# Gas chromatograph with built-in autosampler

## Who needs it
Contract, fuel and food laboratories run long series of liquid samples overnight. They want one bench instrument that takes samples by itself and runs two analyses side by side.

## What it must do
- Two channels, each with a split/splitless injector and a flame ionisation detector
- Column oven, injectors and detectors to 400 °C
- At least 90 samples unattended
- Samples can be loaded away from the instrument

## Market and cost
- 1,000 instruments a year
- Factory cost below €7,000, without columns

## Limits
- Bench space 850 mm wide and 750 mm deep, including whatever moves during a run, but not external hoses and cords
- Closed height 900 mm, to go under a shelf
- Mass 65 kg
- 230 V, 2,400 VA at most, from one 16 A outlet
- Withstands a 100 N push at the top of the sampler

## Environment and safety
- Indoor laboratory; solvent may be spilt on top
- IEC 61010-1 with its parts for heated and automatic laboratory equipment
- Opening the oven cuts its heat; opening the sampler's guard stops the sampler

## Must fit
- 2 mL vials 11.6 x 32 mm with 11 mm crimp caps, and 12 mm vials; wash vials 15 x 45 mm
- 5 µL syringe: needle 0.63 x 70 mm, barrel 6.5 mm
- Injector liners 6.2 x 78.5 mm, septa 11 mm
- Two column cages 170 mm across and 22 mm thick; column nuts 5/16-20
- Gas lines 1/8 inch at 7 bar
- Nine-pin serial link

Processes and suppliers are open.

**Design reasoning**

## What the brief asks of the structure

Three cases size most of the instrument:

- **Heat.** The oven measures 250 x 250 x 211 mm inside, so both column cages hang one behind the other. About 35 mm of fibre board at 0.1 W/mK loses 0.34 m² x 0.1 x 380 K / 0.035 m = 370 W. A 1,600 W heater leaves some 1,200 W for temperature ramps.
- **Power.** Oven 1,600, four 70 W zones through a transformer about 310, 24 V supply up to 390 at its poor power factor and fan about 90 add up to some 2,390 VA.
- **The push.** 100 N acts 772 mm above the bench, on the tallest and slimmest part.

## Reaching 90 vials and two injectors

| Option | At the brief's limits | Verdict |
|---|---|---|
| One ring of vials | 90 x 13.7 mm pitch / π = 392 mm pitch diameter, so a tray over 400 mm across | out |
| Gantry over a fixed rack | two long guided axes as well as the needle's lift | out, on cost |
| Turning tray and swinging tower | two simple turning joints; three rings in 237 mm | chosen |
| Oven lid on top | the sampler stands in the way of each column change | out |
| Oven door in front | columns, baffle and heater come out forwards | chosen |
| Folded steel cover | 1.2 mm sheet weighs 9.4 kg/m², and recess and gutter are extra pieces | out |
| Moulded cover | 3.5 mm weighs about 4 kg/m², with recess and gutter included | chosen |

Tray and tower axes stand 172 mm apart and the needle swings on 108 mm. It therefore reaches to 64 mm from the tray's centre, where the wash vials stand. The same arc crosses the three sample rings and both injectors.

The tray holds 108 samples in two like racks of 54. With the tower turned aside, the centre taken out and a rack turned away from the tower, that rack lifts straight out, loaded. One pair of moulds makes both.

Oven and gas parts lie to the left of a steel bulkhead, the mains supply and four of the seven boards to the right. A lid shuts the mains bay under the loose hatch.

## Two turning joints, one design

The tower with its carriage is estimated at 2.8 kg at a mean radius of 0.1 m. Reaching 90°/s in 0.1 s takes 0.028 kg m² x 15.7 rad/s² = 0.44 N m. A 0.28 N m stepper can't do this directly. A 20:160 belt gives 2.2 N m at stall, and we rate the joint at 1.5. The lighter tray shares the motor size, pulleys, bearings and motor mount, which saves a second set of these parts.

Each hollow spindle runs in two 6804 bearings, 29 mm apart. The push acts 364 mm above the upper one:

- lower bearing: 100 x 364 / 29 = 1,260 N; upper: 1,360 N, against a static rating of about 2,500 N
- spindle, 20 mm with a 12 mm bore: 36,400 N mm / 684 mm³ = 53 MPa, against a yield strength of at least 190 MPa

The push also tries to lift the hinged cover: 100 N x 338 mm over 550 mm is 61 N at its front. An M5 bolt behind the oven door holds it there. At the sampler's highest edge, 805 mm up, the push adds about a tenth to all these loads.

## Needle, plunger and guide

| Axis | Need | Available |
|---|---|---|
| Carriage, 105 mm | 6 N weight, up to 10 N guide springs, and piercing; 30 N allowed | 30 N on a 10 mm lead takes about 0.1 N m; motor 0.28 at standstill, less at speed (to be tested) |
| Plunger, 55 mm | 15 N allowed | about 0.02 N m on a 2 mm lead; motor 0.06 at standstill, less at the 1,800 rpm of a 60 mm/s stroke (to be tested) |
| Oven fan | 0.15 N m at 1,400 rpm = 22 W | 40 W |
| Oven vent | 0.3 N m allowed | 0.5 N m |

The carriage runs on two 8 mm rods. The bushes on one rod float sideways, so an error of 0.3 mm in the rods' spacing can't jam it. A sprung foot with a cone centres on vial caps and septum nuts alike, and strips the vial off the rising needle.

## Keeping 400 °C where it belongs

The stainless liner is welded only to the front frame and grows rearward. Over the 252 mm to the end of its air sleeves that is about 1.7 mm; the sleeves stop 3 mm short of the casing. Slots round the oven's mouth leave only bridges of 4 to 4.5 mm for heat to reach the frame. The door's hot plate stands on steatite spacers, and its fascia on insulating ones.

Each injector and detector is clamped to two heater blocks, one above and one below the oven's roof, on mica. Disc springs take up the aluminium's growth. A 9 mm neck separates an injector's seals from its block.

To cool the oven, two flaps on one shaft open an intake to the fan's middle and an exhaust to the rear.

## Pieces and processes at 1,000 a year

| Family | Material | Process | What it asks of the shape |
|---|---|---|---|
| Chassis, casing | DC01 and galvanised steel, mostly 1.2 mm | laser or punch, fold; large panels and bay lid are brush-deburred as flat blanks | straight bends, no press tools |
| Liner, baffle, door plate | stainless 304 | laser, fold, weld | 12 mm laps for spot welds on the liner |
| Front frame | stainless 430 | laser, fold | magnetic for the door catch, no zinc at the welds |
| Cover, hatch, fascia, bezel, tower shell | PC-ABS V0 | moulding | draft, even walls |
| Tray parts | PP-GF30 | moulding | drafted cups and seats, like halves |
| Tower door | PC | moulding | 2.5 mm wall |
| Injectors, detectors | stainless 316 | turning, brazing | round bodies, radial ports |
| Spindles | stainless 303 | turning | journals and thread on one axis |
| Deck, motor plates, tower foot | aluminium 6061 | laser from plate | flat outlines |
| Carriage, rod block, needle guide | aluminium 6061 | milling | main bores from one side |

The cost aim rules out servo drives and press tools. Motors, belts, bearings, heaters, valves, supplies and the touchscreen are bought.

## Wires and gas through moving joints

Six leads climb the tower spindle's 12 mm bore, and those to the carriage end in a slack loop. One four-core link feeds the sampler board past the cover's hinge. Gas runs between eight manifolds on the rear panel and the four zones in 1/16 inch tube over the oven's roof.

## Build and service

Base and bulkhead come first, then liner, insulation, casing and roof with its four zones. Fan, baffle, vent, rear panel, bezel and door follow. The sampler deck is built and tried on the bench, then screwed into the cover. Tray, tower and side panels come last. Two screws free an injector's head for a new liner.

## Check against the brief

| Target | Verdict |
|---|---|
| Two channels | met |
| 90 samples | met: 108 |
| Loading away from the instrument | met: two lift-out racks |
| 400 °C | to be tested; the oven cut-out is rated 480 °C |
| Width 850 mm | met: about 730; the tower's tail sweeps 63 mm beyond the left panel |
| Depth 750 mm, height 900 mm | met: about 670 and 805 |
| 65 kg | met by estimate: 53.5 kg; to be weighed |
| 2,400 VA | not shown: the estimate of about 2,390 leaves only 10 VA for all tolerances; to be measured at full load, and if it's over, the oven needs a smaller heater |
| 100 N push | to be tested: bearings and spindle hold by the sums above, but foot, frame, deck, cover and the cover's bolt must still be worked out before release |
| Oven interlock | met: either of two door switches drops both relays |
| Sampler interlock | not met yet: in the model the door sensor cuts all four drivers at once, which lets the tower swing on unbraked. Instead it must make the controller brake all four motors to a stop in 0.1 s, and a timer on the sampler board must cut their drivers after 0.2 s, whatever the controller does; both are then to be tested. Braking the tower from 90°/s takes the same 0.44 N m as starting it, of 1.5 rated; it turns on by 90 x 0.1 / 2 = 4.5°, or 8.5 mm at the needle |
| IEC 61010, spills | IEC 61010 not met yet, as the needle lacks a finger-proof guard, and the rest of it to be tested; spills not met yet, as acetone, toluene and dichloromethane attack PC-ABS and PC. For release, cover, hatch, fascia, bezel, tower shell and tower door need a solvent-resistant plastic or coat, chosen by trials on samples, as dichloromethane lifts many paints too, and proved by a spill test that takes in the open port over the hot injectors |
| Vials, syringe, liners, septa, columns, gas, serial link | fit met; gas tightness at 7 bar to be tested |
| €7,000 | not costed: a priced parts list is due before release; shared joints, like racks, steppers and folded sheet serve it |
| 1,000 a year | served by the processes above |

One weak spot I don't accept: the tower door's lower edge rises to about 43 mm at the nose, so a finger can get near the needle. Before release the needle's path needs a fixed or interlocked guard that keeps a test finger out, and the safety assessment must confirm it. A lower edge alone won't do: just clear of the vial caps, it still leaves about 15 mm above the cover at the front injector, and the finger is 12 mm thick.

Weak spots that stay open:

- There is no stop button; the safety assessment must settle that.

- At full depth the needle ends only 4 mm inside the injector's upper heater block; trial injections must show that it's hot enough there, or the block must reach higher.
- Injector pressure is read on the purge line, not at the injector itself; the drop between them must be worked out.
- The roots of the moulded bosses are sharp, and need a radius before the moulds are cut.

The model below still lacks the needle guard, the sampler's braked stop with its timer, the radii at the bosses' roots, and the solvent-resistant plastic or coat called for above.

design.py (build123d, millimetres) builds the pieces and their assembly, and ends with product, the parts list, where each made piece names the folder of its shop programs. Its other words: bodies: what moves as one, the first standing still; joins: how the copies of a body hold; joints: a tree, each at 0 in the pose drawn; stops: copies that meet at the end of a range; loops: pins that close a linkage; couples: gears, screws, belts and cables; springs: their two ends; cables: drawn only; order: each copy with the way it comes from, and how far; show: about six seconds of the product at work; along: threaded on before the wire is fixed; yearly: how many are made in a year; spec: the ratings, loads, sizes and flows of such a product; drives: what moves each axis; tools: tool points with their payload; unit: two parts of one bought reducer or screw. Part 1 of 6:

FILE: design.py
"""Bench gas chromatograph with a built-in liquid autosampler.

x runs from the rear face to the oven door, y from the left panel to the right one, z up from the bench.
The chassis, the oven's sheets and the large mouldings share the cabinet's datum, its rear left corner on the bench.
The tower's pieces have theirs on the tower's axis at the shell's lower rim, with the needle toward -x.
"""

import functools
import math
from collections import namedtuple

from build123d import *


X, Y, Z, O = Vector(1, 0, 0), Vector(0, 1, 0), Vector(0, 0, 1), (0, 0, 0)
SUB = Mode.SUBTRACT

# ---------------------------------------------------------------- standard sizes
PITCH = {2.5: 0.45, 3: 0.5, 4: 0.7, 5: 0.8, 6: 1, 8: 1.25}
CLEAR = {2.5: 2.9, 3: 3.4, 4: 4.5, 5: 5.5, 6: 6.6}
PAN_HEAD = {2.5: (5, 2.1), 3: (5.6, 2.4), 4: (8, 3.1), 5: (9.5, 3.7)}  # ISO 7045
CLINCH = {3: (4.2, 6.3, 1.5), 4: (5.4, 7.9, 2), 5: (6.4, 8.7, 2), 6: (8.75, 11.1, 4.1)}  # hole, body, height
RIVET_HOLE, STANDOFF_D, INSERT_D = 4.1, 4.2, 5
NEMA17, NEMA11 = (42, 31, 22, 3), (28, 23, 22, 2.5)  # flange, screw square, pilot, screw
BEARING = (20, 32, 7)  # 6804
VIAL, WASH_VIAL = (11.6, 32), (15, 45)  # 2 mL crimp vial, 4 mL wash vial
WALL, DRAFT, SHUT_OFF = 3, 1, 3.5  # mouldings; where cavity and core shut on each other, they lean by SHUT_OFF or more
LEAD_IN = 0.4


def polar(r, angle, centre=(0, 0)):
    return centre[0] + r * math.cos(math.radians(angle)), centre[1] + r * math.sin(math.radians(angle))


def square(side, centre=(0, 0), other=None):
    """The corners of a square, or of a rectangle side x other."""
    return [(centre[0] + i * side / 2, centre[1] + j * (other or side) / 2) for i in (-1, 1) for j in (-1, 1)]


def staggered(corner, pitch, across, rows):
    """A field of holes whose odd rows are one hole shorter."""
    return [(corner[0] + (i + j % 2 / 2) * pitch, corner[1] + j * pitch) for j in range(rows) for i in range(across - j % 2)]


def at(point, axis=Z, x=None):
    return Plane(Vector(point), x_dir=x, z_dir=axis).location


def tan(angle):
    return math.tan(math.radians(angle))


Drill = namedtuple("Drill", "at along d depth kind through", defaults=("drill", False))  # kind: drill, tap, ream or flat

# ---------------------------------------------------------------- cabinet
LENGTH, WIDTH = 556, 660
SHEET, BASE_T = 1.2, 2
FLOOR, BASE_RIM = 24, 46
PANEL_Z = (26, 372)
SIDE_LIP, LIP = 32, 18
SUPPORT_X = {"rear": (1, 89), "middle": (221, 344), "front": (476, 548)}
SUPPORT, SUPPORT_Y, PAD_T = (40, 20, 2), (21, WIDTH - 21), 2
SUPPORT_RIVET_IN = 16
VENT_D, VENT_PITCH = 9, 12.7
SIDE_VENT = ((65, 77), VENT_PITCH, 24, 12)
TOP_NOTCH = (36, 93, 332)
GUARD_END, GUARD_Y, GUARD_Z = 112, (4, 41), (308, 368)
GUARD_RIVETS = [(GUARD_Y[1] + 10, z) for z in (330, 358)]
CORD_NOTCH = (490, 19, 44)
FOOT_NOTCHES, FOOT_NOTCH_H = ((24, 52), (264, 293), (531, LENGTH)), 2
PANEL_SCREWS = ((15, 353), (534, 344))
PANEL_STUDS, PANEL_SLIDE = ((110, 37), (440, 37)), 7  # in keyholes of the base's rim
BLANK_AT, BLANK_D, BLANK_HOLE = (466, 254), 86, 76
BLANK_SKIRT, BLANK_WALL, BLANK_FINGER, BLANK_SLIT, BARB, BARB_W = 5, 1.5, 14, 1, 0.5, 5
RIGHT_VENT = ((370, 90), VENT_PITCH, 12, 8)
EXHAUST_SLOT, EXHAUST_PITCH, EXHAUST_SLOTS = (76, 9), 13, 8
BULKHEAD_Y, BULKHEAD_TOP = 452, 368
BULKHEAD_WAYS = (((60, 335), 24), ((130, 335), 24), ((415, 357), 14), ((474, 357), 14))  # signal, mains and each detector's leads
SCREEN_WAY = ((560, 180), 24)
TOP_LIP, LID_TAB, LID_TAB_Y = 12, 18, (BULKHEAD_Y + 22, WIDTH - 8)  # the top lips are wider over the mains bay
LID_T, LID_Y, LID_LIP, LID_LIP_IN = 1, (BULKHEAD_Y - 4, WIDTH - 6), 8, 36
LID_SCREWS = [(x, y) for x in (TOP_LIP, LENGTH - TOP_LIP) for y in (LID_TAB_Y[0] + 12, LID_TAB_Y[1] - 16)]
BASE_RIVET_Y, BASE_RIVET_Z = (60, 500, 630), 37
BULKHEAD_RIVET_Y, BULKHEAD_RIVET_X, BULKHEAD_RIVET_Z = BULKHEAD_Y + 11, (40, 280, 516), (80, 340)
BRACKET_X, BRACKET_Y, BRACKET_Z, BRACKET_SIDE_TOP, BRACKET_T = -15, (3, 20.5), (198, 364), 341, 1.5
BRACKET_SCREW_Z = (208, 271, 334)
CLEAT, CLEAT_Z, CLEAT_SCREW_Z = 12, (200, 342), (240, 302)
CLEAT_AT = (-CLEAT / 2, BRACKET_Y[0] + BRACKET_T + CLEAT / 2)

# ---------------------------------------------------------------- top cover
FRONT_R, FRONT_X, FRONT_Z = 1060, 643.5, 315  # the bow that door, bezel and cover share
COVER_X, COVER_Z, COVER_T = -5, 373, 3.5
COVER_ROWS = ((-15, 443.5, 0), (100, 440, 7), (230, 436, 13), (330, 432.5, 11), (430, 429.5, 6), (530, 426.5, 1.5), (610, 423.5, 0), (655, 415, 0))  # x, height at the left edge, crown
RIDGE_X, RIDGE_Y, RIDGE_Z, RIDGE_SHELF = 22, 636, 487, 449
BEAD, BEAD_R = ((604, 418), (616, 428), (633, 428), (643, 417)), 12
SEAM, SEAM_W, SEAM_Z = ((104.5, 140), (96, 256), (81, 385), (60, 548)), 2.5, 446
SEAM_DEPTH, SEAM_WALL, SEAM_R = 5, 2.5, 0.9  # a closed gutter, so that no spill gets in
HATCH_X, HATCH_Y, HATCH_BOW, HATCH_R = (228, 510), (322, 548), 14, 16
HATCH_T, HATCH_GAP, HATCH_LEDGE = 2.5, 1, 7
SPRUE_AT, SPRUE_CUT = (345, HATCH_Y[0] + 15), 24  # the sprue is drilled out of the ledge
HATCH_GRIP = (275, 14, 10)  # a notch in the far edge: x, width, depth
FLUE_W = 48  # one opening over the detectors' guard
COVER_RIBS, RIB_DEPTH = (128, 565), 14
WELL_R, WELL_Z, WELL_FLARE = 119.6, 424, 12
PORT_W, NECK_HOLE = 64, 48  # one port over both injectors; the tower spindle's flange passes the neck
BOSS_D = 8.6
REAR_WALL = Location((COVER_X, 0, COVER_Z), (0, DRAFT, 0))  # its outer face, from the lower edge
KNUCKLE_R, KNUCKLE_W, KNUCKLE_OUT, KNUCKLE_H = 10, 18, 11, 61
KNUCKLE_BORE = 13  # deep, from the inner face
KNUCKLE_Y, POST_Y = (12, WIDTH - 12), (30.3, WIDTH - 30.3)
KNUCKLE_SCREWS = ((-3, -6), (4, -6))  # inboard, up
COVER_HINGE = (REAR_WALL * Location((-KNUCKLE_OUT, 0, KNUCKLE_H))).position
POST_SCREW_Z = (328, 356)
COVER_OPEN = 50
COVER_BOLT, COVER_BOLT_L, COVER_CATCH_X, COVER_CATCH_T = (32, 356), 20, (510, 539), 2  # behind the oven door
COVER_CATCH_SCREWS = [(x, COVER_BOLT[0]) for x in (517, 529)]
RAIL, RAIL_H = (15, 15, 3), 54
RAIL_BRACKET, RAIL_BRACKET_L, RAIL_BRACKET_Y, RAIL_BRACKET_H = (20, 25, 2), 50, (120, 465), 57
RAIL_BRACKET_FALL = 6  # its top slopes away from the cover
RAIL_SCREW_OFF = 14
STRUT_LOW, STRUT_HIGH, STRUT_Y, STRUT_OUT = (60, 52), (330, 350), 56, 28
STRUT_SCREWS, STRUT_BRACKET_T = ((-13, 15), (13, 15)), 3

# ---------------------------------------------------------------- oven
OVEN_Y, OVEN_Z, OVEN_BACK = (145, 395), (60, 310), 344
FAN_Y, FAN_Z = sum(OVEN_Y) / 2, sum(OVEN_Z) / 2
FRAME_X = LENGTH - SHEET
LINER_T, LINER_LAP = 0.8, 12
BREAK_OUT, BREAK_W, BREAK_BRIDGE, BREAK_SLOTS = 15, 4, 4, 4  # slots round the oven's mouth keep its heat out of the front frame
CASING_X, CASING_Y, CASING_TOP = 300, (110, 430), 344
ROOF_Z = CASING_TOP + SHEET
CASING_END, SLAB_END = 542, 552.6
CASING_RIVET_X, CASING_RIVET_Z, CASING_RIVET_OUT = (330, 520), (80, 288), 11.5
CASING_RIVET_Y = (CASING_Y[0] - CASING_RIVET_OUT, CASING_Y[1] + CASING_RIVET_OUT)
AIR_Y, AIR_H, EXHAUST_Z, INTAKE_Z = (340, 390), 84, 123, 249
INTAKE_EYE, INTAKE_DEPTH = 86, 25
INTAKE_WAY = ((394, 203), (394, 295), (270, 295), (222, 240), (222, 138), (286, 138))  # a pan behind the liner leads the intake to the impeller's middle
AIR_R, AIR_SEAM, AIR_BREAK = 10, 0.1, 3  # a rolled sleeve lines each port, and stops short of the casing when the liner is hot too
STEM_HOLE = 16  # in the liner's roof, which grows past the four stems
INSERT_END = 334  # microporous board behind the pan, up to this y
BAFFLE, BAFFLE_GAP, BAFFLE_T, GRILLE_R = 240, 45, 1, 60
BAFFLE_SLOT, BAFFLE_SLOT_R, BAFFLE_SLOT_PITCH, BAFFLE_SLOTS = (14, 7), 110, 10, 20  # along each side; they pass the air, but no finger
STEM_NOTCH = (12, 6)  # width, depth; the baffle passes under the four stems
BAFFLE_X = OVEN_BACK + BAFFLE_GAP
BAFFLE_POSTS = square(120, (FAN_Y, FAN_Z), 194)
HEATER_R, HEATER_COIL, HEATER_X = 94, 12, BAFFLE_X - 16
HEATER_POSTS = [polar(HEATER_R, a, (FAN_Y, FAN_Z)) for a in (45, 135, 225, 315)]
HEATER_TAILS = [polar(HEATER_R, a, (FAN_Y, FAN_Z)) for a in (262, 278)]
PROBES, PROBE_L = ((156, 170), (156, 200)), 140  # their tips stand beside the columns, where the baffle hides the heater
COLUMN_R, COLUMN_X = (75, 85), (435, 485)
HANGER_D, HANGER_W, HANGER_L, HANGER_BEND = 3, 60, 135, 8
HANGER_Z = FAN_Z + math.sqrt((COLUMN_R[0] - HANGER_D / 2) ** 2 - (HANGER_W / 2) ** 2)
IMPELLER_X, IMPELLER_R, IMPELLER_BLADE, IMPELLER_ARMS, IMPELLER_T = OVEN_BACK + 8, 80, 28, 6, 1
HUB_PROFILE = ((4, -2), (6, -2), (6, 1), (10, 1), (10, 17.6), (9.6, 18), (4.4, 18), (4, 17.6))
HUB_HOLES = [Drill((10, 0, 10), -X, 4, 7, "tap", True)]
SHAFT_FLAT = (0.6, 6)  # depth, length
PEDESTAL_X, PEDESTAL_W, PEDESTAL_TOP, PEDESTAL_T, MOUNT_L = 262, 96, 236, 2, 10
MOTOR_MOUNTS = square(46, (FAN_Y, FAN_Z))
PEDESTAL_SCREWS = [(PEDESTAL_X + 18, FAN_Y + y) for y in (-32, 32)]
DUCT_Y, DUCT_TOP, DUCT_X = 328, 300, (SHEET + 0.3, CASING_X - SHEET - 0.3)
DUCT_FOOT, DUCT_RIVETS = (8, 236), [(x, DUCT_Y - 11) for x in (40, 220)]
INTAKE_WINDOW = ((230, INTAKE_Z), (104, 80))  # takes the air that comes in through the side vent
DIVIDER_Y, DIVIDER_Z, DIVIDER_LIP = 419, (EXHAUST_Z - 59, EXHAUST_Z + 59), 17
DIVIDER_RIVETS = [(x, z) for x in (25, 135, 245) for z in (DIVIDER_Z[0] - 9, DIVIDER_Z[1] + 9)]
DUCT_SLAB_X, DUCT_SLAB_TOP = (8, 295), 200  # between the exhaust and the bulkhead
FLAP_AT, FLAP_Y, FLAP_H, FLAP_OUT, FLAP_OPEN = (286, 404), (333, 411), 97.6, 9.8, 70
FLAP_SEAL_W, FLAP_SQUEEZE = 4, 0.1
FLAP_SHAFT, FLAP_SHAFT_D, FLAP_T, LINK_T = (21, 310.3), 6, 1, 2
CRANK, CRANK_ANGLE, CRANK_Z, CRANK_T, LINK = 20, -80, 302.3, 8, 70
VENT_MOTOR_AT, VENT_MOTOR_EARS, VENT_SPACER = (FLAP_AT[0] - LINK, FLAP_AT[1]), 21, 20
LINK_FLAG = (6, 16)  # width, reach; over the sensor when the flaps are shut
CRANK_HOLES = [Drill((0, 0, CRANK_T), -Z, 6, CRANK_T, "ream", True), Drill((CRANK, 0, CRANK_T), -Z, 3, CRANK_T, "tap", True), Drill((-7, 0, CRANK_T / 2), X, 3, 5, "tap", True)]

# ---------------------------------------------------------------- oven door and bezel
DOOR_X, DOOR_Y, DOOR_Z = 564, (0, 446), (14, 371)
DOOR_NOTCH = (583, 67.2, 79.8)
DOOR_PIVOT, DOOR_ARM = (574, 11), 5
DOOR_HINGE_Z, DOOR_BRACKET_T, WASHER_T = (68, 318), 11, 1.6
DOOR_OPEN = 95
DOOR_BRACKET_SCREWS, DOOR_LEAF_SCREWS = (27, 43), (5, 17)  # from the pivot
PAN_X, PAN_Y, PAN_Z = 596.8, (9, 438), (38, 350)
PAN_SCREWS = [(y, z) for y in (70, 426) for z in (130, 320)]
FASCIA_SPACER = 15  # keeps the pan's heat out of the fascia's bosses
DOOR_PLATE, DOOR_PLATE_LIP, DOOR_PLATE_HOLE, DOOR_SPACER = 272, 8, 6.5, (4.5, 12, 34)  # the wide holes let the hot plate grow
PAD_X, PAD_Y, PAD_Z = PAN_X - DOOR_SPACER[2], (125, 415), (45, 325)
DOOR_PLATE_X = PAD_X - LINER_T
PAD_SCREWS, PAD_WASHER_T = square(220, (FAN_Y, FAN_Z)), 1.5
DOOR_SEAL, DOOR_SEAL_W, DOOR_SEAL_T = 268, 8, 8  # the shut door squeezes it by a quarter
STAY_AT, STAY, STAY_SLOT_X, STAY_PIN_D = (564, 90), (300, 13, 5), 582, 5  # its pin runs in a slot of the pan's lower lip
STAY_Z, STAY_BLOCK, STAY_SCREW_Y = PAN_Z[0] + SHEET + 0.2, (16, 36, 12), 12
CATCH_AT, DOOR_SWITCHES = (426, 225), [(444, z) for z in (300, 90)]  # in series, and more than a hand's span apart
PULL_AT, PULL_HOLE, PULL_LIP = (360, FRONT_Z), (96, 44), 15
BEZEL_Y, BEZEL_SPACER = (449, WIDTH), 50
BEZEL_SCREWS = [(y, z) for y in (482, 634) for z in (130, 354)]
SCREEN_AT, SCREEN_X, WINDOW = (555, 280), 626, (154, 88)  # 7 inch panel
SCREEN_SCREWS = square(182, SCREEN_AT, 90)

# ---------------------------------------------------------------- sampler deck and its two turning joints
TRAY_AT, TOWER_AT, TOWER_YAW, TOWER_Z = (261, 130), (425, 79), -20, 445
DECK_Z, DECK_T = 378, 5
DECK_TOP = DECK_Z + DECK_T
DECK_OUTLINE = ((20, 14), (550, 14), (550, 144), (372, 144), (350, 230), (205, 230), (205, 330), (20, 330))
DECK_SPACERS, DECK_SPACER = ((35, 30), (35, 205), (160, 27), (190, 315), (470, 27), (536, 134)), 30
DECK_PINS = ((345, 200), (505, 131))  # the deck rests on both; the second, in a slot, also sets it sideways
DECK_SLOT, DECK_CLEAR, DECK_SCREW_HOLE = (9.2, 6.2), 9, 5.5
DECK_WAY = ((185, 262), 20)
TRAY_MOTOR_AT, TOWER_MOTOR_AT = (TRAY_AT[0] - 153.5, TRAY_AT[1]), (TOWER_AT[0] + 100, TOWER_AT[1])  # belts of 500 and 400 mm
MOTOR_PLATE, MOTOR_PLATE_SCREW_Y, MOTOR_WINDOW, BELT_TAKE_UP = (46, 72, 3), 29, (52, 44), 3
BIG_PULLEY, SMALL_PULLEY, BELT_Z, BELT_W, BELT_T = 101.35, 12.22, 361.5, 6, 1.2  # GT2, 160 and 20 teeth
HOUSING_Z, HOUSING_L, HOUSING_PCD = 375, 36, 50
HOUSING_HOLES = [Drill((*polar(HOUSING_PCD / 2, a), DECK_TOP - HOUSING_Z + 4), -Z, CLEAR[4], 4, "drill", True) for a in (90, 210, 330)]
SPINDLE_END, SPINDLE_THREAD, SPINDLE_BORE, PILOT_D, FLANGE_D = 348, 9.5, 12, 24, 44
FLANGE_SCREWS = [polar(17, a) for a in (0, 120, 240)]
DOWEL_TURN, DOWEL_IN, DOWEL_SLOT = 60, 4, (5, 4.02)  # clocks platter and tower foot on their spindles; the foot's slot points at the pilot
DOWEL_AT = polar(17, DOWEL_TURN)
KEY_SLOT = (2.5, 5.5, 2)  # width, length, depth; for the dog of the large pulley's set screw
DOG_SCREW, DOG_L = 10, 2.2
HOME_R, HOME_W, HOME_SLOT = 38, 8, (225, 290)  # the tower's sensor is dark on one side of home and bright on the other
TOWER_RANGE, STOP_R, STOP_PIN_AT, STOP_PIN, BUFFER = (-130, 50), 44, 150, (5, 16), 10
BUFFER_OFF = 2 * math.degrees(math.asin((STOP_PIN[0] + BUFFER) / 4 / STOP_R))
BUFFERS = [polar(STOP_R, TOWER_YAW + STOP_PIN_AT + end + s * BUFFER_OFF, TOWER_AT) for end, s in zip(TOWER_RANGE, (-1, 1))]
PIN_PROFILE = ((0, -7), (2.1, -7), (2.5, -6.6), (2.5, 0), (7, 0), (7, DECK_Z - ROOF_Z), (3, DECK_Z - ROOF_Z), (3, DECK_Z - ROOF_Z + 1.5), (1.5, DECK_Z - ROOF_Z + 6), (0, DECK_Z - ROOF_Z + 6))

# ---------------------------------------------------------------- tray
TRAY_R, TRAY_TOP, TRAY_TURN = 118, 434, 1.3
CENTRE_R, WASH_R, HANDLE_W, FINGER_R, FINGER_DEPTH = 74.2, 64, 35, 50, 8
WASH_BAY, PRIORITY_BAY_W, BAY_R, BAY_DEPTH = 44, 15, 72.5, 4  # shallow bays round the wash vials (half angle) and the priority vial
POCKET_D, POCKET_ROWS, FIRST_POCKET = 12.2, ((110, 44), (96.3, 42), (82.6, 36)), -82.8
POCKETS = [polar(r, FIRST_POCKET + 360 * k / n) for row, (r, n) in enumerate(POCKET_ROWS) for k in range(n) if row != 1 or k % 3 != 1]
WASH_ANGLES = [side + a for side in (0, 180) for a in (-36, -14, 14, 36)]
WASH_POCKETS = [polar(WASH_R, a) for a in WASH_ANGLES]
PRIORITY_POCKET = polar(WASH_R, -90)
CAP_TOP = TRAY_TOP + 8
PLATTER_Z, PLATTER_TOP, HUB_Z = 405.5, 408.5, 416
RACK_CUT, RACK_GAP = 135, 0.3  # the ring is two like racks, parted so far round from the first pocket
RACK_TURNS = [FIRST_POCKET + RACK_CUT + side for side in (0, 180)]
RACK_POCKETS = [p for p in (tuple(Vector(p).rotate(Axis.Z, -RACK_TURNS[0]))[:2] for p in POCKETS) if p[1] > 0]
RACK_KEYS = [360 * k / POCKET_ROWS[0][1] - RACK_CUT for k in (19.5, 26.5, 35.5)]  # between the outer pockets
RACK_POSTS = [360 * k / POCKET_ROWS[1][1] - RACK_CUT for k in (19, 28, 34)]  # in gaps of the middle row
CENTRE_T, CUP_WALL, CUP_R, CUP_PLAY = 2, 1.4, 0.7, 0.3
RING_RIM, RING_TAB_AT, RING_TAB, RING_TAB_TOP = 9, 64, (8, 20, 2), TRAY_TOP - CENTRE_T - 0.5
RING_FOOT, VIAL_SEAT, SEAT_FUNNEL, RING_POST_D = PLATTER_TOP + WALL, CAP_TOP - VIAL[1], (11.8, 13.8), 6
RING_POSTS = [polar(POCKET_ROWS[1][0], a) for a in RACK_POSTS]
CENTRE_FEET = [polar(70, a) for a in (0, 50, 130, 180, -50, -77, -103, -130)]  # every vial stands within them
CENTRE_KEY, CENTRE_KEY_L = polar(WASH_R, 90), 12
TRAY = Location((*TRAY_AT, 0), (0, 0, TRAY_TURN))
RACKS = [TRAY * Location(O, (0, 0, turn)) for turn in RACK_TURNS]

# ---------------------------------------------------------------- tower
TOWER = Location((*TOWER_AT, TOWER_Z), (0, 0, TOWER_YAW))
SHELL_C, SHELL_A, SHELL_B, SHELL_LEAN, SHELL_TAPER = -52, 154, 86, 9, 0.012
TOP_H, TOP_SLOPE, TOP_R, TOP_ROUND = 327, 16.6, 1300, 5
RIM_H, RIM_IN = 12, 1.8
ARCH = ((-90, 200), (-93, 238), (-100, 263), (-111, 283), (-127, 299), (-149, 314), (-175, 324))
DOOR_NOSE = ((0, -162), (45, -164), (130, -165), (210, -163), (270, -158), (340, -150))  # height, x
DOOR_FOOT, DOOR_GAP, DOOR_T = ((-90, 10), (-108, 11), (-135, 31), (-170, 46)), 1, 2.5
TOWER_VENT, TOWER_VENT_STEP, TOWER_VENT_DROP = (-8, 317), (12.3, -3.8), 14.3
TOWER_VENT_ROWS = ((6, 11), (5.3, 10), (4.7, 10), (4, 9))  # diameter, holes
TOWER_VENTS = [(TOWER_VENT[0] + i * TOWER_VENT_STEP[0] + j * TOWER_VENT_DROP * tan(SHELL_LEAN), TOWER_VENT[1] + i * TOWER_VENT_STEP[1] - j * TOWER_VENT_DROP, d) for j, (d, n) in enumerate(TOWER_VENT_ROWS) for i in range(n)]
LEAF_AT, LEAF_H, LEAF_R, LUG_R, LUG_T = (-83, -91), (13.3, 223.7), 4, 6.5, 6
LUG_H = (LEAF_H[0] - 0.3 - LUG_T, LEAF_H[1] + 0.3)
RIB_X, RIB_H = (-77, -74), 3  # behind the hinge, from lug to lug
LATCH_Y, LATCH_H = 87, 120
TOWER_DOOR_OPEN = 187.5  # folds back against the rib

# the mechanism inside
NEEDLE_R, NEEDLE_L, BARREL = 108, 70, (6.5, 80)
NEEDLE_TIP = 32
TRAVEL, STROKE = 105, 55
FOOT_H, FOOT_FRONT = (2, 7), -80
WEB_X, WEB_T, WEB_W, WEB_TOP = -34, 3, 90, 306
FRAME_BLOCK_X, FRAME_BLOCK_T, FRAME_BLOCK_H = (-26, 14), 12, 40
FRAME_BLOCK_BOLTS, FRAME_BLOCK_TAPS = (-20, 8), ((-12, 6), (-12, 34))  # x; x and height
ROD_X, ROD_Y, ROD_D, ROD_SPIGOT, BUSH_FLOAT = -58, 22, 8, 6, 0.6
CARRIAGE_H, CARRIAGE_FRONT, BUMPER_T = (115, 165), -82, 3
BLOCK_H = (CARRIAGE_H[1] + BUMPER_T, CARRIAGE_H[1] + BUMPER_T + 12)
BLOCK_SCREW_Y, SCREW_LEAD, NUT_SEAT = 26, 10, 6  # with this lead the motor's detent holds three times the carriage's weight
PLATE_T, PLATE_Y, PLATE_TOP = 2, (-24, 33), 261
HOLDER_X, HOLDER_H, HOLDER_W = (-110.5, CARRIAGE_FRONT - PLATE_T), (142, 182), 40
HOLDER_SCREWS, PLATE_SCREWS = ((-11, 149), (11, 149)), ((-11, 119), (11, 119))
THUMB_AT, FLANGE_H = (8, 165), 177
GUIDE_X, GUIDE_Y, GUIDE_H, GUIDE_D = -91, 5, (35, 41), 3
GUIDE_TRAVEL = NEEDLE_TIP + NEEDLE_L - GUIDE_H[1]
GUIDE_SPRING_FREE, GUIDE_SPRING_COILS, SPRING_POCKET = 155, 80, 12
SLIDE_H, SLIDE_FRONT, BUTTON_H = (188, 200), -111, 193.5
PLUNGER_SCREW_AT, PLUNGER_PIN_AT, PLUNGER_LEAD = (-103, 16), (-96, -15), 2
CARRIAGE_SENSOR_AT, PLUNGER_SENSOR_AT, FOOT_SENSORS = (10, 158), (26, 192), ((-70, -56), (-72, 73))  # vial, door
SENSOR_T, LENS_X, SENSOR_SCREW_X = 5, -2, 5
DOOR_FLAG_H, DOOR_FLAG_ROOT, DOOR_FLAG_DRAFT = (15, 18.2), DOOR_FOOT[1][0] - 4, 0.6
LEAN_AXIS = Vector(math.sin(math.radians(SHELL_LEAN)), 0, math.cos(math.radians(SHELL_LEAN)))
WEB_R = 1.5 * WEB_T
FRAME_BLOCK_Y = [s * (WEB_W / 2 + WEB_R - FRAME_BLOCK_T / 2) for s in (-1, 1)]
FRAME_BOLTS = [(x, y) for y in FRAME_BLOCK_Y for x in FRAME_BLOCK_BOLTS]
SHELL_SEAT = Plane(Vector(WEB_X - WEB_R, 0, WEB_TOP - WEB_R - WEB_T) + LEAN_AXIS * (WEB_R + WEB_T), x_dir=Y.cross(LEAN_AXIS), z_dir=LEAN_AXIS)  # top of the frame's upper lip
SHELL_SCREWS = [SHELL_SEAT.from_local_coords((-22, y, 0)) for y in (-38, 38)]
LOCATOR_H, LOCATOR_MOUTH = 9, 7.2
LOCATOR_PROFILE = ((0.5, LOCATOR_MOUTH - 0.5), (LOCATOR_MOUTH, 0), (7.5, 0), (7.5, LOCATOR_H), (2.515, LOCATOR_H), (2.515, LOCATOR_H + 5.6), (2.2, LOCATOR_H + 6), (0.5, LOCATOR_H + 6))
RODS = [(ROD_X, y) for y in (-ROD_Y, ROD_Y)]
GUIDES = [(GUIDE_X, y) for y in (-GUIDE_Y, GUIDE_Y)]
NUT_SCREWS = [(ROD_X, y) for y in (-8, 8)]

# ---------------------------------------------------------------- injectors, detectors and gas
INJECTOR_SWING = (-65, -97)
INJECTORS = [polar(NEEDLE_R, 180 + TOWER_YAW + a, TOWER_AT) for a in INJECTOR_SWING]
DETECTORS = [(x, 355) for x in (415, 474)]
ZONES = INJECTORS + DETECTORS
ZONE_BLOCK, LOWER_BLOCK_H, UPPER_BLOCK_H, DETECTOR_BLOCK_H = ((-17, 17), (-14, 30)), 16, 26, 12  # heated under and over the oven's roof
ZONE_SCREW, HEAD_SCREW, CARTRIDGE_Y, CARTRIDGE_IN, CARTRIDGE_L = 13, 15, 24, 12, {"injector": 50, "detector": 40}
MICA_T, MICA_W, SLEEVE_T = 5, 16, 12  # strips above and below the roof and a sleeve keep a zone's 70 W in it
NECK_R, NECK_L = 4.5, 2 * MICA_T  # a thin neck and two more strips keep an injector's seals cool
UPPER_BLOCK_Z, HEATER_BLOCK_Z = ROOF_Z + MICA_T, CASING_TOP - MICA_T
INJECTOR_Z, DETECTOR_Z, STEM_END = UPPER_BLOCK_Z + UPPER_BLOCK_H + NECK_L, UPPER_BLOCK_Z + DETECTOR_BLOCK_H, ROOF_Z - 45  # the flanges' undersides, and the stems' ends
INJECTOR_TIP, DETECTOR_TIP = STEM_END - INJECTOR_Z, STEM_END - DETECTOR_Z
CARTRIDGE_TOP = {kind: HEATER_BLOCK_Z - CARTRIDGE_IN + length for kind, length in CARTRIDGE_L.items()}
NUT_PLATE = (20, 6)  # width, thickness; the zones' screws hold in steel
DISC_SPRING, DISC_STACK = (3.2, 8), 3.7  # six in series under each screw: 4.2 free and 3 flat
ZONE_R, ZONE_T, ZONE_PILOT, ZONE_TOP, STEM_R, ZONE_SCREW_SINK = 19, 10, 8, 12, 6, (8.5, 7)
COLUMN_THREAD = (7.94, 1.27)  # 5/16-20, as on a 1/8 inch compression fitting
STEM_TIP = ((3.3, 0), (COLUMN_THREAD[0] / 2, 0.7), (COLUMN_THREAD[0] / 2, 8), (3.1, 8), (3.1, 10.5), (STEM_R - LEAD_IN, 10.5), (STEM_R, 10.5 + LEAD_IN))
ZONE_CROWN = ((ZONE_R, ZONE_T), (ZONE_PILOT, ZONE_T), (ZONE_PILOT, ZONE_TOP - LEAD_IN), (ZONE_PILOT - LEAD_IN, ZONE_TOP))
COLUMN_BORE, FERRULE_D, FERRULE_CONE, FERRULE_BACK = 2.4, 5, 60, 2  # the nut drives the ferrule into this cone, which shuts it on the column
LINER_Z, LINER_L, LINER_D, SEAL_SEAT = -62, 78.5, 6.2, 2.1
HEAD_Z, HEAD_T, HEAD_R, HEAD_TOP, HEAD_PORT_Z = INJECTOR_Z + ZONE_T, 4, 8.5, 25, 11
SEPTUM_T, SEPTUM_SEAT, NUT_DEPTH = 3, 2.4, 7.5
COLLECTOR_R, COLLECTOR_TOP, INSULATOR_Z, INSULATOR, COLLAR_T = 12, 33, 17, (7.1, 14.8, 3), 3
COLLECTOR_Z, CHIMNEY_Z = DETECTOR_Z + ZONE_T, INSULATOR_Z + 2 * INSULATOR[2] + COLLAR_T
JET_TAIL, JET_FUNNEL = (3.4, 55), (3, 3)  # diameter, length; the tail takes the column over from the stem's narrow way
CAP_R, PROBE_BODY, IGNITER_BODY = 29, 26, 14  # the probes' sockets stand outside the insulating cap
SHIELD_X, SHIELD_Y, SHIELD_TOP = (DETECTORS[0][0] - 36.5, DETECTORS[1][0] + 36.5), (320, 404), 421  # the detectors' guard
SHIELD_T, SHIELD_LIP, SHIELD_FOOT, SHIELD_HOLE, SHIELD_PITCH = 1.5, 16, 15, 5, 8
SHIELD_SCREWS = [(x, y) for x in (SHIELD_X[0] - 9, SHIELD_X[1] + 9) for y in (336, 388)]
SEPTUM_NUT_Z = HEAD_Z + HEAD_TOP - NUT_DEPTH
MANIFOLD, MANIFOLD_PITCH = (28, 30, 50), 38
MANIFOLD_AT = [(y + k * MANIFOLD_PITCH, z) for y, z in ((75, 280), (94, 190)) for k in range(4)]
GASES = ("carrier", "split", "hydrogen", "air")  # two manifolds each, one for each channel
MANIFOLD_INLET, MANIFOLD_SENSOR, MANIFOLD_SCREWS = -14, 5, ((-10, 16), (10, 16))
GALLERY_X, TRAP_L, PURGE_VENTS, PURGE_VENT_L, PURGE_HEAD = 18.5, 32, ((232, 290), (258, 290)), 50, 18

# ---------------------------------------------------------------- electrics
BOARD_T, BOARD_HOLE, BOARD_EDGE = 1.6, 3.2, 5
BOARDS = {"Main board": (140, 90), "Heater board": (180, 110), "Gas board": (120, 80), "Sampler board": (140, 90), "Amplifier": (84, 84)}
BOARD_AT = {"Main board": [(230, 255)], "Heater board": [(150, 120)], "Amplifier": [(395, 290), (485, 290)], "Gas board": [(150, 130), (105, 220)], "Sampler board": [(100, 275)]}
BOARD_POSTS = {"Heater board": [(0, 23)]}  # behind its row of headers
STANDOFF_L, BOARD_SPACER = 8, 10
CAN_X, CAN_Y, CAN_Z, CAN_T, CAN_FOOT, CAN_WAY = (349, 531), BULKHEAD_Y + 44, (244, BULKHEAD_TOP), 1, 14, 14  # shields both amplifiers and the ways of their inputs
CAN_SCREWS = [(x, z) for x in (CAN_X[0] - 8, CAN_X[1] + 8) for z in (260, 330)]
LANES = range(1, 5)  # four heated zones, and four valves to a gas board


def row(y, span, *names):
    return {name: (round(span * (0.5 - k / (len(names) - 1)), 1), y) for k, name in enumerate(names)}


PLUGS = {  # where each lead's keyed header stands on its board
    "Main board": row(36, 105, "gas board", "sampler board", "vent motor", "vent sensor", "oven sensor", "door switch", "amplifier 1", "amplifier 2") | row(-36, 100, "serial", "bay fan", "heater board", "screen", "24 V"),
    "Heater board": row(46, 130, *[f"zone {k}" for k in LANES], "40 V", "link") | row(-40, 140, "supply", "mains", "oven", "transformer", "fan") | {"oven relay": (-12, 4)},
    "Gas board": row(31, 88, "link", *[f"sensor {k}" for k in LANES[::-1]]) | row(-31, 72, *[f"valve {k}" for k in LANES[::-1]]) | {"next board": (48, -8)},
    "Sampler board": row(36, 102, "door sensor", "vial sensor", "plunger sensor", "carriage sensor", "tower sensor", "tray sensor", "link") | row(-36, 84, "plunger motor", "carriage motor", "tower motor", "tray motor") | {"tower encoder": (56, 8)},
    "Amplifier": row(30, 48, "igniter", "polariser", "signal") | {"link": (24, -32)},
}
CAN_WAYS = [(x - PLUGS["Amplifier"]["link"][0], z + PLUGS["Amplifier"]["link"][1]) for x, z in BOARD_AT["Amplifier"]]
SUPPLY_AT, TRANSFORMER_AT, FILTER_AT, RELAY_AT = (430, 565), (260, 555), (80, 565), (150, 575)
EARTHS = ((35, 580), (222, 196))  # mains cord, fan motor
CAPACITOR_AT, CAPACITOR, CAPACITOR_FOOT = (120, FAN_Y + 20), (37, 20, 30), 3  # the fan motor's, on the base behind it
CAPACITOR_SCREWS = [(CAPACITOR_AT[0] + x, CAPACITOR_AT[1]) for x in (-30, 30)]
RELAY_SCREWS = [(RELAY_AT[0], RELAY_AT[1] + y) for y in (-23.8, 23.8)]
SUPPLY_SCREWS = square(172, SUPPLY_AT, 70)
TRANSFORMER_SCREWS = square(84, TRANSFORMER_AT, 100)
FILTER_SCREWS = [(FILTER_AT[0], FILTER_AT[1] + y) for y in (-37, 37)]
BAY_FAN_AT, GLAND_AT, MAINS_SWITCH_AT, SERIAL_AT = (570, 300), (625, 70), (620, 150), (510, 220)
MAINS_SWITCH = (30, 22, 22)  # the cut-out of a two-pole rocker, and its depth
BAY_FAN_SCREWS = square(71.5, BAY_FAN_AT)  # 80 mm fan
SERIAL_SCREWS = [(SERIAL_AT[0] + y, SERIAL_AT[1]) for y in (-12.5, 12.5)]  # DE-9


def board_holes(name, centre=(0, 0)):
    length, width = BOARDS[name]
    return square(length - 2 * BOARD_EDGE, centre, width - 2 * BOARD_EDGE) + [(centre[0] + u, centre[1] + v) for u, v in BOARD_POSTS.get(name, ())]


def standoffs(*names):
    return [p for name in names for centre in BOARD_AT[name] for p in board_holes(name, centre)]


def stay_pin(opened):
    """Where the stay's pin stands in its slot with the oven door so far open."""
    eye = (Vector(STAY_AT) - Vector(DOOR_PIVOT)).rotate(Axis.Z, opened) + Vector(DOOR_PIVOT)
    return STAY_SLOT_X, eye.Y + math.sqrt(STAY[0] ** 2 - (STAY_SLOT_X - eye.X) ** 2)


def on_x(x, points):
    return [(x, y, z) for y, z in points]


def on_y(y, points):
    return [(x, y, z) for x, z in points]


def on_z(z, points):
    return [(x, y, z) for x, y in points]


SUPPORT_RIVETS = [(x, y) for a, b in SUPPORT_X.values() for x in (a + SUPPORT_RIVET_IN, b - SUPPORT_RIVET_IN) for y in SUPPORT_Y]
CASING_RIVETS = [(x, y) for x in CASING_RIVET_X for y in CASING_RIVET_Y]
CASING_REAR_RIVETS = [(y, z) for y in CASING_RIVET_Y for z in CASING_RIVET_Z]
RIM_RIVETS = [(y, BASE_RIVET_Z) for y in BASE_RIVET_Y]
BULKHEAD_RIVETS = [(BULKHEAD_RIVET_Y, z) for z in BULKHEAD_RIVET_Z]
BULKHEAD_FLOOR_RIVETS = [(x, BULKHEAD_RIVET_Y) for x in BULKHEAD_RIVET_X]
POST_SCREWS = [(y, z) for y in POST_Y for z in POST_SCREW_Z]
CLEAT_SCREWS = [(CLEAT_AT[1], z) for z in CLEAT_SCREW_Z]
MANIFOLD_FIXINGS = [(y + u, z + v) for y, z in MANIFOLD_AT for u, v in MANIFOLD_SCREWS]
GAS_INLETS = [(y, z + MANIFOLD_INLET) for y, z in MANIFOLD_AT]
DOOR_BRACKET_FIXINGS = [(DOOR_PIVOT[1] + y, z + DOOR_BRACKET_T / 2) for y in DOOR_BRACKET_SCREWS for z in DOOR_HINGE_Z]
DOOR_LEAF_Z = [z + DOOR_BRACKET_T + WASHER_T for z in DOOR_HINGE_Z]
DOOR_LEAF_FIXINGS = [(DOOR_PIVOT[1] + y, z + 6) for y in DOOR_LEAF_SCREWS for z in DOOR_LEAF_Z]
STAY_FIXINGS = [(STAY_AT[1] + s * STAY_SCREW_Y, STAY_Z - STAY_BLOCK[2] / 2) for s in (-1, 1)]
STRUT_FIXINGS = [[(x + u, STRUT_Y + v) for u, v in STRUT_SCREWS] for x, _ in (STRUT_LOW, STRUT_HIGH)]
ZONE_FIXINGS = [(x + s * ZONE_SCREW, y) for x, y in ZONES for s in (-1, 1)]
CARTRIDGES = [(x, y + CARTRIDGE_Y) for x, y in ZONES]
VENT_EARS = [(VENT_MOTOR_AT[0] + s * VENT_MOTOR_EARS, VENT_MOTOR_AT[1]) for s in (-1, 1)]
VENT_LENS = polar(CRANK, CRANK_ANGLE, (FLAP_AT[0] - LINK / 2, FLAP_AT[1] - LINK_FLAG[1] + 3))
VENT_SENSOR_SCREW = (VENT_LENS[0], VENT_LENS[1] + LENS_X - SENSOR_SCREW_X)
HOUSING_SCREWS = [(c[0] + h.at[0], c[1] + h.at[1]) for c in (TRAY_AT, TOWER_AT) for h in HOUSING_HOLES]
MOTOR_PLATE_SCREWS = [(x, y + s * MOTOR_PLATE_SCREW_Y) for x, y in (TRAY_MOTOR_AT, TOWER_MOTOR_AT) for s in (-1, 1)]
BAY_SCREWS = SUPPLY_SCREWS + TRANSFORMER_SCREWS + FILTER_SCREWS + RELAY_SCREWS
BASE_NUTS = BAY_SCREWS + PEDESTAL_SCREWS + STRUT_FIXINGS[0] + CAPACITOR_SCREWS
HOME_SENSORS = [polar(HOME_R, 270, (x - LENS_X, y)) for x, y in (TRAY_AT, TOWER_AT)]
KNUCKLE_FIXINGS = [(y + s * u, KNUCKLE_H + v) for y, s in zip(KNUCKLE_Y, (1, -1)) for u, v in KNUCKLE_SCREWS]
RAIL_FIXINGS = [(y + s * RAIL_SCREW_OFF, RAIL_H) for y in RAIL_BRACKET_Y for s in (-1, 1)]
STRUT_WAY = Vector(STRUT_HIGH[0] - STRUT_LOW[0], 0, STRUT_HIGH[1] - STRUT_LOW[1])
STRUT_RAISED = (Vector(STRUT_HIGH[0], 0, STRUT_HIGH[1]) - COVER_HINGE).rotate(Axis.Y, -COVER_OPEN) + COVER_HINGE
STRUT_STROKE = (STRUT_RAISED - Vector(STRUT_LOW[0], 0, STRUT_LOW[1])).length - STRUT_WAY.length


# ================================================================ features, used inside BuildPart
def block(x, y, z, mode=Mode.ADD):
    with Locations((min(x), min(y), min(z))):
        Box(*(abs(b - a) for a, b in (x, y, z)), align=Align.MIN, mode=mode)


def pegs(points, axis, d, length, mode=Mode.ADD):
    """Cylinders that start at the points."""
    with Locations(*[at(p, axis) for p in points]):
        Cylinder(d / 2, length, align=(Align.CENTER, Align.CENTER, Align.MIN), mode=mode)


def cones(points, axis, d0, d1, length, mode=Mode.ADD):
    with Locations(*[at(p, axis) for p in points]):
        Cone(d0 / 2, d1 / 2, length, align=(Align.CENTER, Align.CENTER, Align.MIN), mode=mode)


def pierce(points, axis, d, reach=4):
    """Holes through a wall that lies within reach of the points."""
    pegs([Vector(p) - axis * reach for p in points], axis, d, 2 * reach, SUB)


def prism(plane, points, amount, mode=Mode.ADD, radius=0, taper=0):
    with BuildSketch(plane, mode=Mode.PRIVATE) as outline:
        with BuildLine():
            Polyline(*points, close=True)
        make_face()
        if radius:
            fillet(outline.vertices(), radius)
    extrude(outline.sketch, amount, dir=plane.z_dir, taper=taper, mode=mode)


def window(plane, centre, size, radius, reach=4):
    with BuildSketch(plane, mode=Mode.PRIVATE) as outline:
        with Locations(centre):
            RectangleRounded(*size, radius)
    extrude(outline.sketch, reach, both=True, mode=SUB)


def turned(profile, mode=Mode.ADD):
    """Revolves (radius, z) points about Z."""
    with BuildSketch(Plane.XZ, mode=Mode.PRIVATE) as half:
        with BuildLine():
            Polyline(*profile, close=True)
        make_face()
    revolve(half.sketch, Axis.Z, mode=mode)


def hexagon(across, z0, z1):
    with BuildSketch(Plane.XY.offset(z0), mode=Mode.PRIVATE) as flats:
        RegularPolygon(across / 2, 6, major_radius=False)
    extrude(flats.sketch, z1 - z0)


def drilled(holes):
    """Blind holes end in the drill's point, tapped ones three pitches beyond their thread; reamed ones have a lead-in."""
    for h in holes:
        pegs([Vector(h.at) - h.along], h.along, h.d, h.depth + 1, SUB)
        if h.kind == "ream":
            cones([h.at], h.along, h.d + 2 * LEAD_IN, h.d, LEAD_IN, SUB)
        if not h.through and h.kind != "flat":
            d, depth = core_of(h)
            pegs([h.at], h.along, d, depth, SUB)
            cones([Vector(h.at) + h.along * depth], h.along, d, 0, d / 2 / tan(59), SUB)

def core_of(hole):
    """Diameter and full depth of the drill that goes first."""
    if hole.kind == "tap":
        return round((hole.d - PITCH[hole.d]) * 20) / 20, hole.depth + 3 * PITCH[hole.d]
    return (hole.d - 0.2, hole.depth + 1) if hole.kind == "ream" else (hole.d, hole.depth)


def lip(root, out, up, t, r, leg, width, angle=90):
    """A bend and its flange. root: middle of the inner face's edge where the bend begins; the flange turns from out toward up."""
    plane = Plane(root, x_dir=out, z_dir=out.cross(up))
    bend = lambda radius, a: polar(radius, a - 90, (0, r))
    with BuildSketch(plane, mode=Mode.PRIVATE) as section:
        with BuildLine():
            for radius in (r, r + t):
                ThreePointArc(bend(radius, 0), bend(radius, angle / 2), bend(radius, angle))
            Polyline(bend(r, angle), polar(leg, angle, bend(r, angle)), polar(leg, angle, bend(r + t, angle)), bend(r + t, angle))
            Line(bend(r, 0), bend(r + t, 0))
        make_face()
    extrude(section.sketch, width / 2, both=True)


def sheet(x, y, z, *lips, r=None):
    """A panel of these outer sizes, thin along one axis. A lip is (side, where its tip lies[, (from, to)[, angle]])."""
    size, axes = [list(x), list(y), list(z)], (X, Y, Z)
    n = min(range(3), key=lambda k: size[k][1] - size[k][0])
    t = size[n][1] - size[n][0]
    r = r or t
    for side in {side for side, *_ in lips}:
        size["xyz".index(side[0])][side[1] == "+"] += (r + t) * (-1 if side[1] == "+" else 1)
    block(*size)
    for side, tip, *more in lips:
        k, plus, up = "xyz".index(side[0]), side[1] == "+", tip > size[n][1]
        span = more[0] if more else size[3 - k - n]
        root = axes[k] * size[k][plus] + axes[n] * size[n][up] + axes[3 - k - n] * (sum(span) / 2)
        lip(root, axes[k] * (1 if plus else -1), axes[n] * (1 if up else -1), t, r, abs(tip - size[n][up]) - r, span[1] - span[0], *more[1:])


def brims(x, y, z, onward, t, foot, width):
    """Turns the two legs of a hat section outward; they run onward, and their outer faces lie at the two x."""
    for edge, out in zip(x, (-X, X)):
        lip(Vector(edge, y, z), onward, out, t, t, foot - t, width)


def tube(section, length):
    """Box section along X about the origin: width, height, wall."""
    w, h, wall = section
    with BuildSketch(Plane.YZ, mode=Mode.PRIVATE) as ring:
        RectangleRounded(w, h, wall + 0.5)
        RectangleRounded(w - 2 * wall, h - 2 * wall, 0.5, mode=SUB)
    extrude(ring.sketch, length / 2, both=True)


def cored(points, axis, d, length):
    """A boss's hole: straight where the insert or screw sits, drafted beyond."""
    pegs(points, axis, d, min(length, 7), SUB)
    if length > 7:
        cones([Vector(p) + axis * 7 for p in points], axis, d, d - 2 * (length - 7) * tan(0.6), length - 7, SUB)


def bosses(points, axis, length, d=BOSS_D):
    """Drafted bosses that grow from their seats along the axis, to be trimmed in the wall."""
    cones(points, axis, d, d + 2 * length * tan(DRAFT / 2), length)


def corners(shape, inside=True, least=30):
    """The edges at which two faces meet in an inside corner, or in an outside one, and turn by so many degrees at least."""
    touching, found = {}, ShapeList()
    for face in shape.faces():
        for edge in face.edges():
            touching.setdefault(edge, []).append(face)
    for edge, faces in touching.items():
        a, b = (face.normal_at(edge @ 0.5) for face in (faces[0], faces[-1]))
        if a.get_angle(b) > least and (a.cross(b).dot(edge % 0.5) < 0) == inside:
            found.append(edge)
    return found


# ================================================================ cabinet
def make_base_pan():
    with BuildPart() as part:
        sheet((SHEET, FRAME_X), (SHEET, WIDTH - SHEET), (FLOOR - BASE_T, FLOOR), *[(side, BASE_RIM) for side in ("x-", "x+", "y-", "y+")])
        pierce(on_x(SHEET, RIM_RIVETS) + on_x(FRAME_X, RIM_RIVETS), X, RIVET_HOLE)
        pierce(on_z(FLOOR, [*CASING_RIVETS, *BULKHEAD_FLOOR_RIVETS, *DUCT_RIVETS, *SUPPORT_RIVETS]), Z, RIVET_HOLE)
        pierce(on_z(FLOOR, BASE_NUTS), Z, CLINCH[4][0])
        pierce(on_x(FRAME_X, STAY_FIXINGS), X, CLEAR[4])
        for y in (SHEET, WIDTH - SHEET):
            with BuildSketch(Plane.XZ.offset(-y)):
                with Locations(*[(x + PANEL_SLIDE, z) for x, z in PANEL_STUDS]):
                    Circle(4.5)
                with Locations(*[(x + PANEL_SLIDE / 2 - 0.5, z) for x, z in PANEL_STUDS]):
                    SlotCenterToCenter(PANEL_SLIDE + 1, 5)
            extrude(amount=2 * BASE_T, both=True, mode=SUB)
        pierce(on_z(FLOOR, standoffs("Gas board")), Z, STANDOFF_D)
        pierce(on_z(FLOOR, EARTHS), Z, 4)
        drilled(BASE_HOLES)
    return part.part


BASE_HOLES = [Drill((*FLAP_AT, FLOOR), -Z, 8, BASE_T, "ream", True)]


def support_length(which):
    return SUPPORT_X[which][1] - SUPPORT_X[which][0]


def support_holes(which):
    return [Drill((s * (support_length(which) / 2 - SUPPORT_RIVET_IN), 0, SUPPORT[1] / 2), -Z, RIVET_HOLE, SUPPORT[2], "drill", True) for s in (-1, 1)]


def support(which):
    with BuildPart() as part:
        tube(SUPPORT, support_length(which))
        drilled(support_holes(which))
    return part.part


def make_rear_support():
    return support("rear")


def make_middle_support():
    return support("middle")


def make_front_support():
    return support("front")


def make_left_panel():
    with BuildPart() as part:
        sheet((0, LENGTH), (0, SHEET), PANEL_Z)
        block(TOP_NOTCH[:2], (0, SHEET), (TOP_NOTCH[2], PANEL_Z[1]), SUB)
        for notch in FOOT_NOTCHES:
            block(notch, (0, SHEET), (PANEL_Z[0], PANEL_Z[0] + FOOT_NOTCH_H), SUB)
        x, width, top = CORD_NOTCH
        with BuildSketch(Plane.XZ):
            with Locations((x, top - width)):
                SlotOverall(2 * width, width, rotation=90)
            with Locations(BLANK_AT):
                Circle(BLANK_HOLE / 2)
            with Locations(*PANEL_SCREWS):
                Circle(CLEAR[5] / 2)
        extrude(amount=-SHEET, mode=SUB)
        pierce(on_y(0, staggered(*SIDE_VENT)), Y, VENT_D)
    return part.part


def make_notch_guard():
    """Keeps fingers off the gas parts, behind the opening for accessory lines."""
    (near, far), ends = GUARD_Y, (GUARD_Z[0] + 4, GUARD_Z[1])
    with BuildPart() as part:
        sheet((SHEET, GUARD_END), (far - SHEET, far), GUARD_Z, ("x-", far + LIP, ends), ("x+", near, ends), ("z-", near, (8, GUARD_END - 4)))
        pierce(on_x(SHEET, GUARD_RIVETS), X, RIVET_HOLE + 0.2)  # room for the powder coat
    return part.part


def make_right_panel():
    with BuildPart() as part:
        sheet((0, LENGTH), (0, SHEET), PANEL_Z)
        pierce(on_y(0, PANEL_SCREWS), Y, CLEAR[5])
        pierce(on_y(0, staggered(*RIGHT_VENT)), Y, VENT_D)
    return part.part


def blank_slits():
    """They free four fingers of the skirt, which run round it and spring inward."""
    r = BLANK_HOLE / 2
    with BuildPart() as body:
        block((-BLANK_FINGER, BLANK_FINGER), (-r - 2, r + 2), (-BLANK_SLIT, 0))
        block((-BLANK_SLIT, BLANK_SLIT), (-r - 2, r + 2), (-BLANK_SKIRT, 0))
    return body.part


def make_blank():
    """Plug for the transfer line's port; a barb on each finger snaps behind the panel, and its 45 degree back lets it out again."""
    r, skirt = BLANK_HOLE / 2, BLANK_HOLE / 2 - 0.1
    with BuildPart() as barbs:
        turned([(skirt - 1, -SHEET), (skirt, -SHEET), (r + BARB, -SHEET - BARB - 0.1), (r + BARB, -SHEET - BARB - 0.4), (skirt - 0.5, -BLANK_SKIRT), (skirt - 1, -BLANK_SKIRT)])
        block((-BARB_W, BARB_W), (-r - 2, r + 2), (-BLANK_SKIRT, 0), Mode.INTERSECT)
    with BuildPart() as part:
        turned([(0, 2), (BLANK_D / 2 - 1.2, 2), (BLANK_D / 2, 0.8), (BLANK_D / 2, 0), (skirt, 0), (skirt, -SHEET), (skirt - 0.5, -BLANK_SKIRT), (skirt - BLANK_WALL + 0.1, -BLANK_SKIRT), (skirt - BLANK_WALL, 0), (0, 0)])
        add(barbs.part)
        add(blank_slits(), mode=SUB)
    return part.part


def end_panel(x, inward, screw):
    """Rear panel and front frame: lips for the side panels, and one along the top that carries the bay's lid."""
    face = x[0] if inward > 0 else x[1]
    sides = (BASE_RIM + 2, PANEL_Z[1] - 4)
    sheet(x, (SHEET, WIDTH - SHEET), PANEL_Z, ("y-", face + inward * SIDE_LIP, sides), ("y+", face + inward * SIDE_LIP, sides), ("z+", face + inward * TOP_LIP))
    block((face + inward * TOP_LIP, face + inward * LID_TAB), LID_TAB_Y, (PANEL_Z[1] - SHEET, PANEL_Z[1]))
    pierce(on_z(PANEL_Z[1], [p for p in LID_SCREWS if abs(p[0] - face) < LID_TAB]), Z, CLINCH[3][0])
    pierce([(screw[0], y, screw[1]) for y in (SHEET, WIDTH - SHEET)], Y, CLINCH[5][0])
    pierce(on_x(face, RIM_RIVETS + BULKHEAD_RIVETS), X, RIVET_HOLE)


BAY_GRILLE = [p for p in staggered((BAY_FAN_AT[0] - 3 * VENT_PITCH, BAY_FAN_AT[1] - 2 * VENT_PITCH), VENT_PITCH, 7, 5) if math.dist(p, BAY_FAN_AT) < 33]


def make_rear_panel():
    with BuildPart() as part:
        end_panel((0, SHEET), 1, PANEL_SCREWS[0])
        pierce(on_x(0, BAY_GRILLE), X, VENT_D)
        for k in range(EXHAUST_SLOTS):
            window(Plane.YZ, ((DUCT_Y + DIVIDER_Y) / 2, EXHAUST_Z + (k - (EXHAUST_SLOTS - 1) / 2) * EXHAUST_PITCH), EXHAUST_SLOT, 2)
        pierce(on_x(0, POST_SCREWS + CLEAT_SCREWS + BAY_FAN_SCREWS), X, CLEAR[4])
        pierce(on_x(0, MANIFOLD_FIXINGS + SERIAL_SCREWS), X, CLEAR[3])
        pierce(on_x(0, GUARD_RIVETS), X, RIVET_HOLE)
        pierce(on_x(0, GAS_INLETS), X, 12)
        pierce(on_x(0, PURGE_VENTS), X, 10.2)
        pierce(on_x(0, [GLAND_AT]), X, 16.2)
        window(Plane.YZ, MAINS_SWITCH_AT, MAINS_SWITCH[:2], 0.2)
        window(Plane.YZ, SERIAL_AT, (18, 10), 2)
    return part.part


def make_front_frame():
    with BuildPart() as part:
        end_panel((FRAME_X, LENGTH), -1, PANEL_SCREWS[1])
        window(Plane.YZ.offset(LENGTH), (FAN_Y, FAN_Z), (OVEN_Y[1] - OVEN_Y[0], OVEN_Z[1] - OVEN_Z[0]), 3)
        half = (OVEN_Y[1] - OVEN_Y[0]) / 2 + BREAK_OUT
        pitch = (2 * half - BREAK_W) / BREAK_SLOTS
        with BuildSketch(Plane((LENGTH, FAN_Y, FAN_Z), x_dir=Y, z_dir=X)):
            with PolarLocations(half, 4):
                with GridLocations(0, pitch, 1, BREAK_SLOTS):
                    SlotOverall(pitch - BREAK_BRIDGE, BREAK_W, rotation=90)
        extrude(amount=-SHEET, mode=SUB)
        pierce(on_x(LENGTH, DOOR_BRACKET_FIXINGS + STAY_FIXINGS + BEZEL_SCREWS), X, CLEAR[4])
        pierce(on_x(LENGTH, DOOR_SWITCHES), X, 8.3)
        pierce(on_x(LENGTH, [COVER_BOLT]), X, CLINCH[5][0])
        pierce(on_x(LENGTH, [SCREEN_WAY[0]]), X, SCREEN_WAY[1])
    return part.part


def make_bulkhead():
    tip, ends = BULKHEAD_Y + LIP + 2, (BASE_RIM + 4, BULKHEAD_TOP)
    with BuildPart() as part:
        sheet((SHEET, FRAME_X), (BULKHEAD_Y, BULKHEAD_Y + SHEET), (FLOOR, BULKHEAD_TOP), ("x-", tip, ends), ("x+", tip, ends), ("z-", tip, (20, LENGTH - 20)))
        pierce(on_x(SHEET, BULKHEAD_RIVETS) + on_x(FRAME_X, BULKHEAD_RIVETS), X, RIVET_HOLE)
        pierce(on_z(FLOOR, BULKHEAD_FLOOR_RIVETS), Z, RIVET_HOLE)
        pierce(on_y(BULKHEAD_Y, standoffs("Main board", "Heater board", "Amplifier")), Y, STANDOFF_D)
        pierce(on_y(BULKHEAD_Y, CAN_SCREWS), Y, CLINCH[3][0])
        for centre, d in BULKHEAD_WAYS:
            pierce(on_y(BULKHEAD_Y, [centre]), Y, d)
    return part.part


def make_bay_lid():
    """Shuts the mains bay off from the hatch; one lip laps the bulkhead, and the other keeps a spill out."""
    z, span = (PANEL_Z[1], PANEL_Z[1] + LID_T), (LID_LIP_IN, LENGTH - LID_LIP_IN)
    with BuildPart() as part:
        sheet((0, LENGTH), LID_Y, z, ("y-", z[0] - LID_LIP, (TOP_LIP + 2, LENGTH - TOP_LIP - 2)), ("y+", z[1] + LID_LIP, span))
        pierce(on_z(z[0], LID_SCREWS), Z, CLEAR[3])
    return part.part


def make_amplifier_can():
    """With the bulkhead, to which its screws earth it, it shuts the amplifiers in."""
    face = BULKHEAD_Y + SHEET
    root, rim = face + 2 * CAN_T, face + 0.3
    with BuildPart() as part:
        sheet(CAN_X, (CAN_Y - CAN_T, CAN_Y), CAN_Z, ("x-", root), ("x+", root), ("z-", rim), ("z+", rim))
        brims(CAN_X, root, sum(CAN_Z) / 2, -Y, CAN_T, CAN_FOOT, CAN_Z[1] - CAN_Z[0] - 4 * CAN_T)
        pierce(on_y(face, CAN_SCREWS), Y, CLEAR[3])
        pierce(on_y(CAN_Y, CAN_WAYS), Y, CAN_WAY)
    return part.part
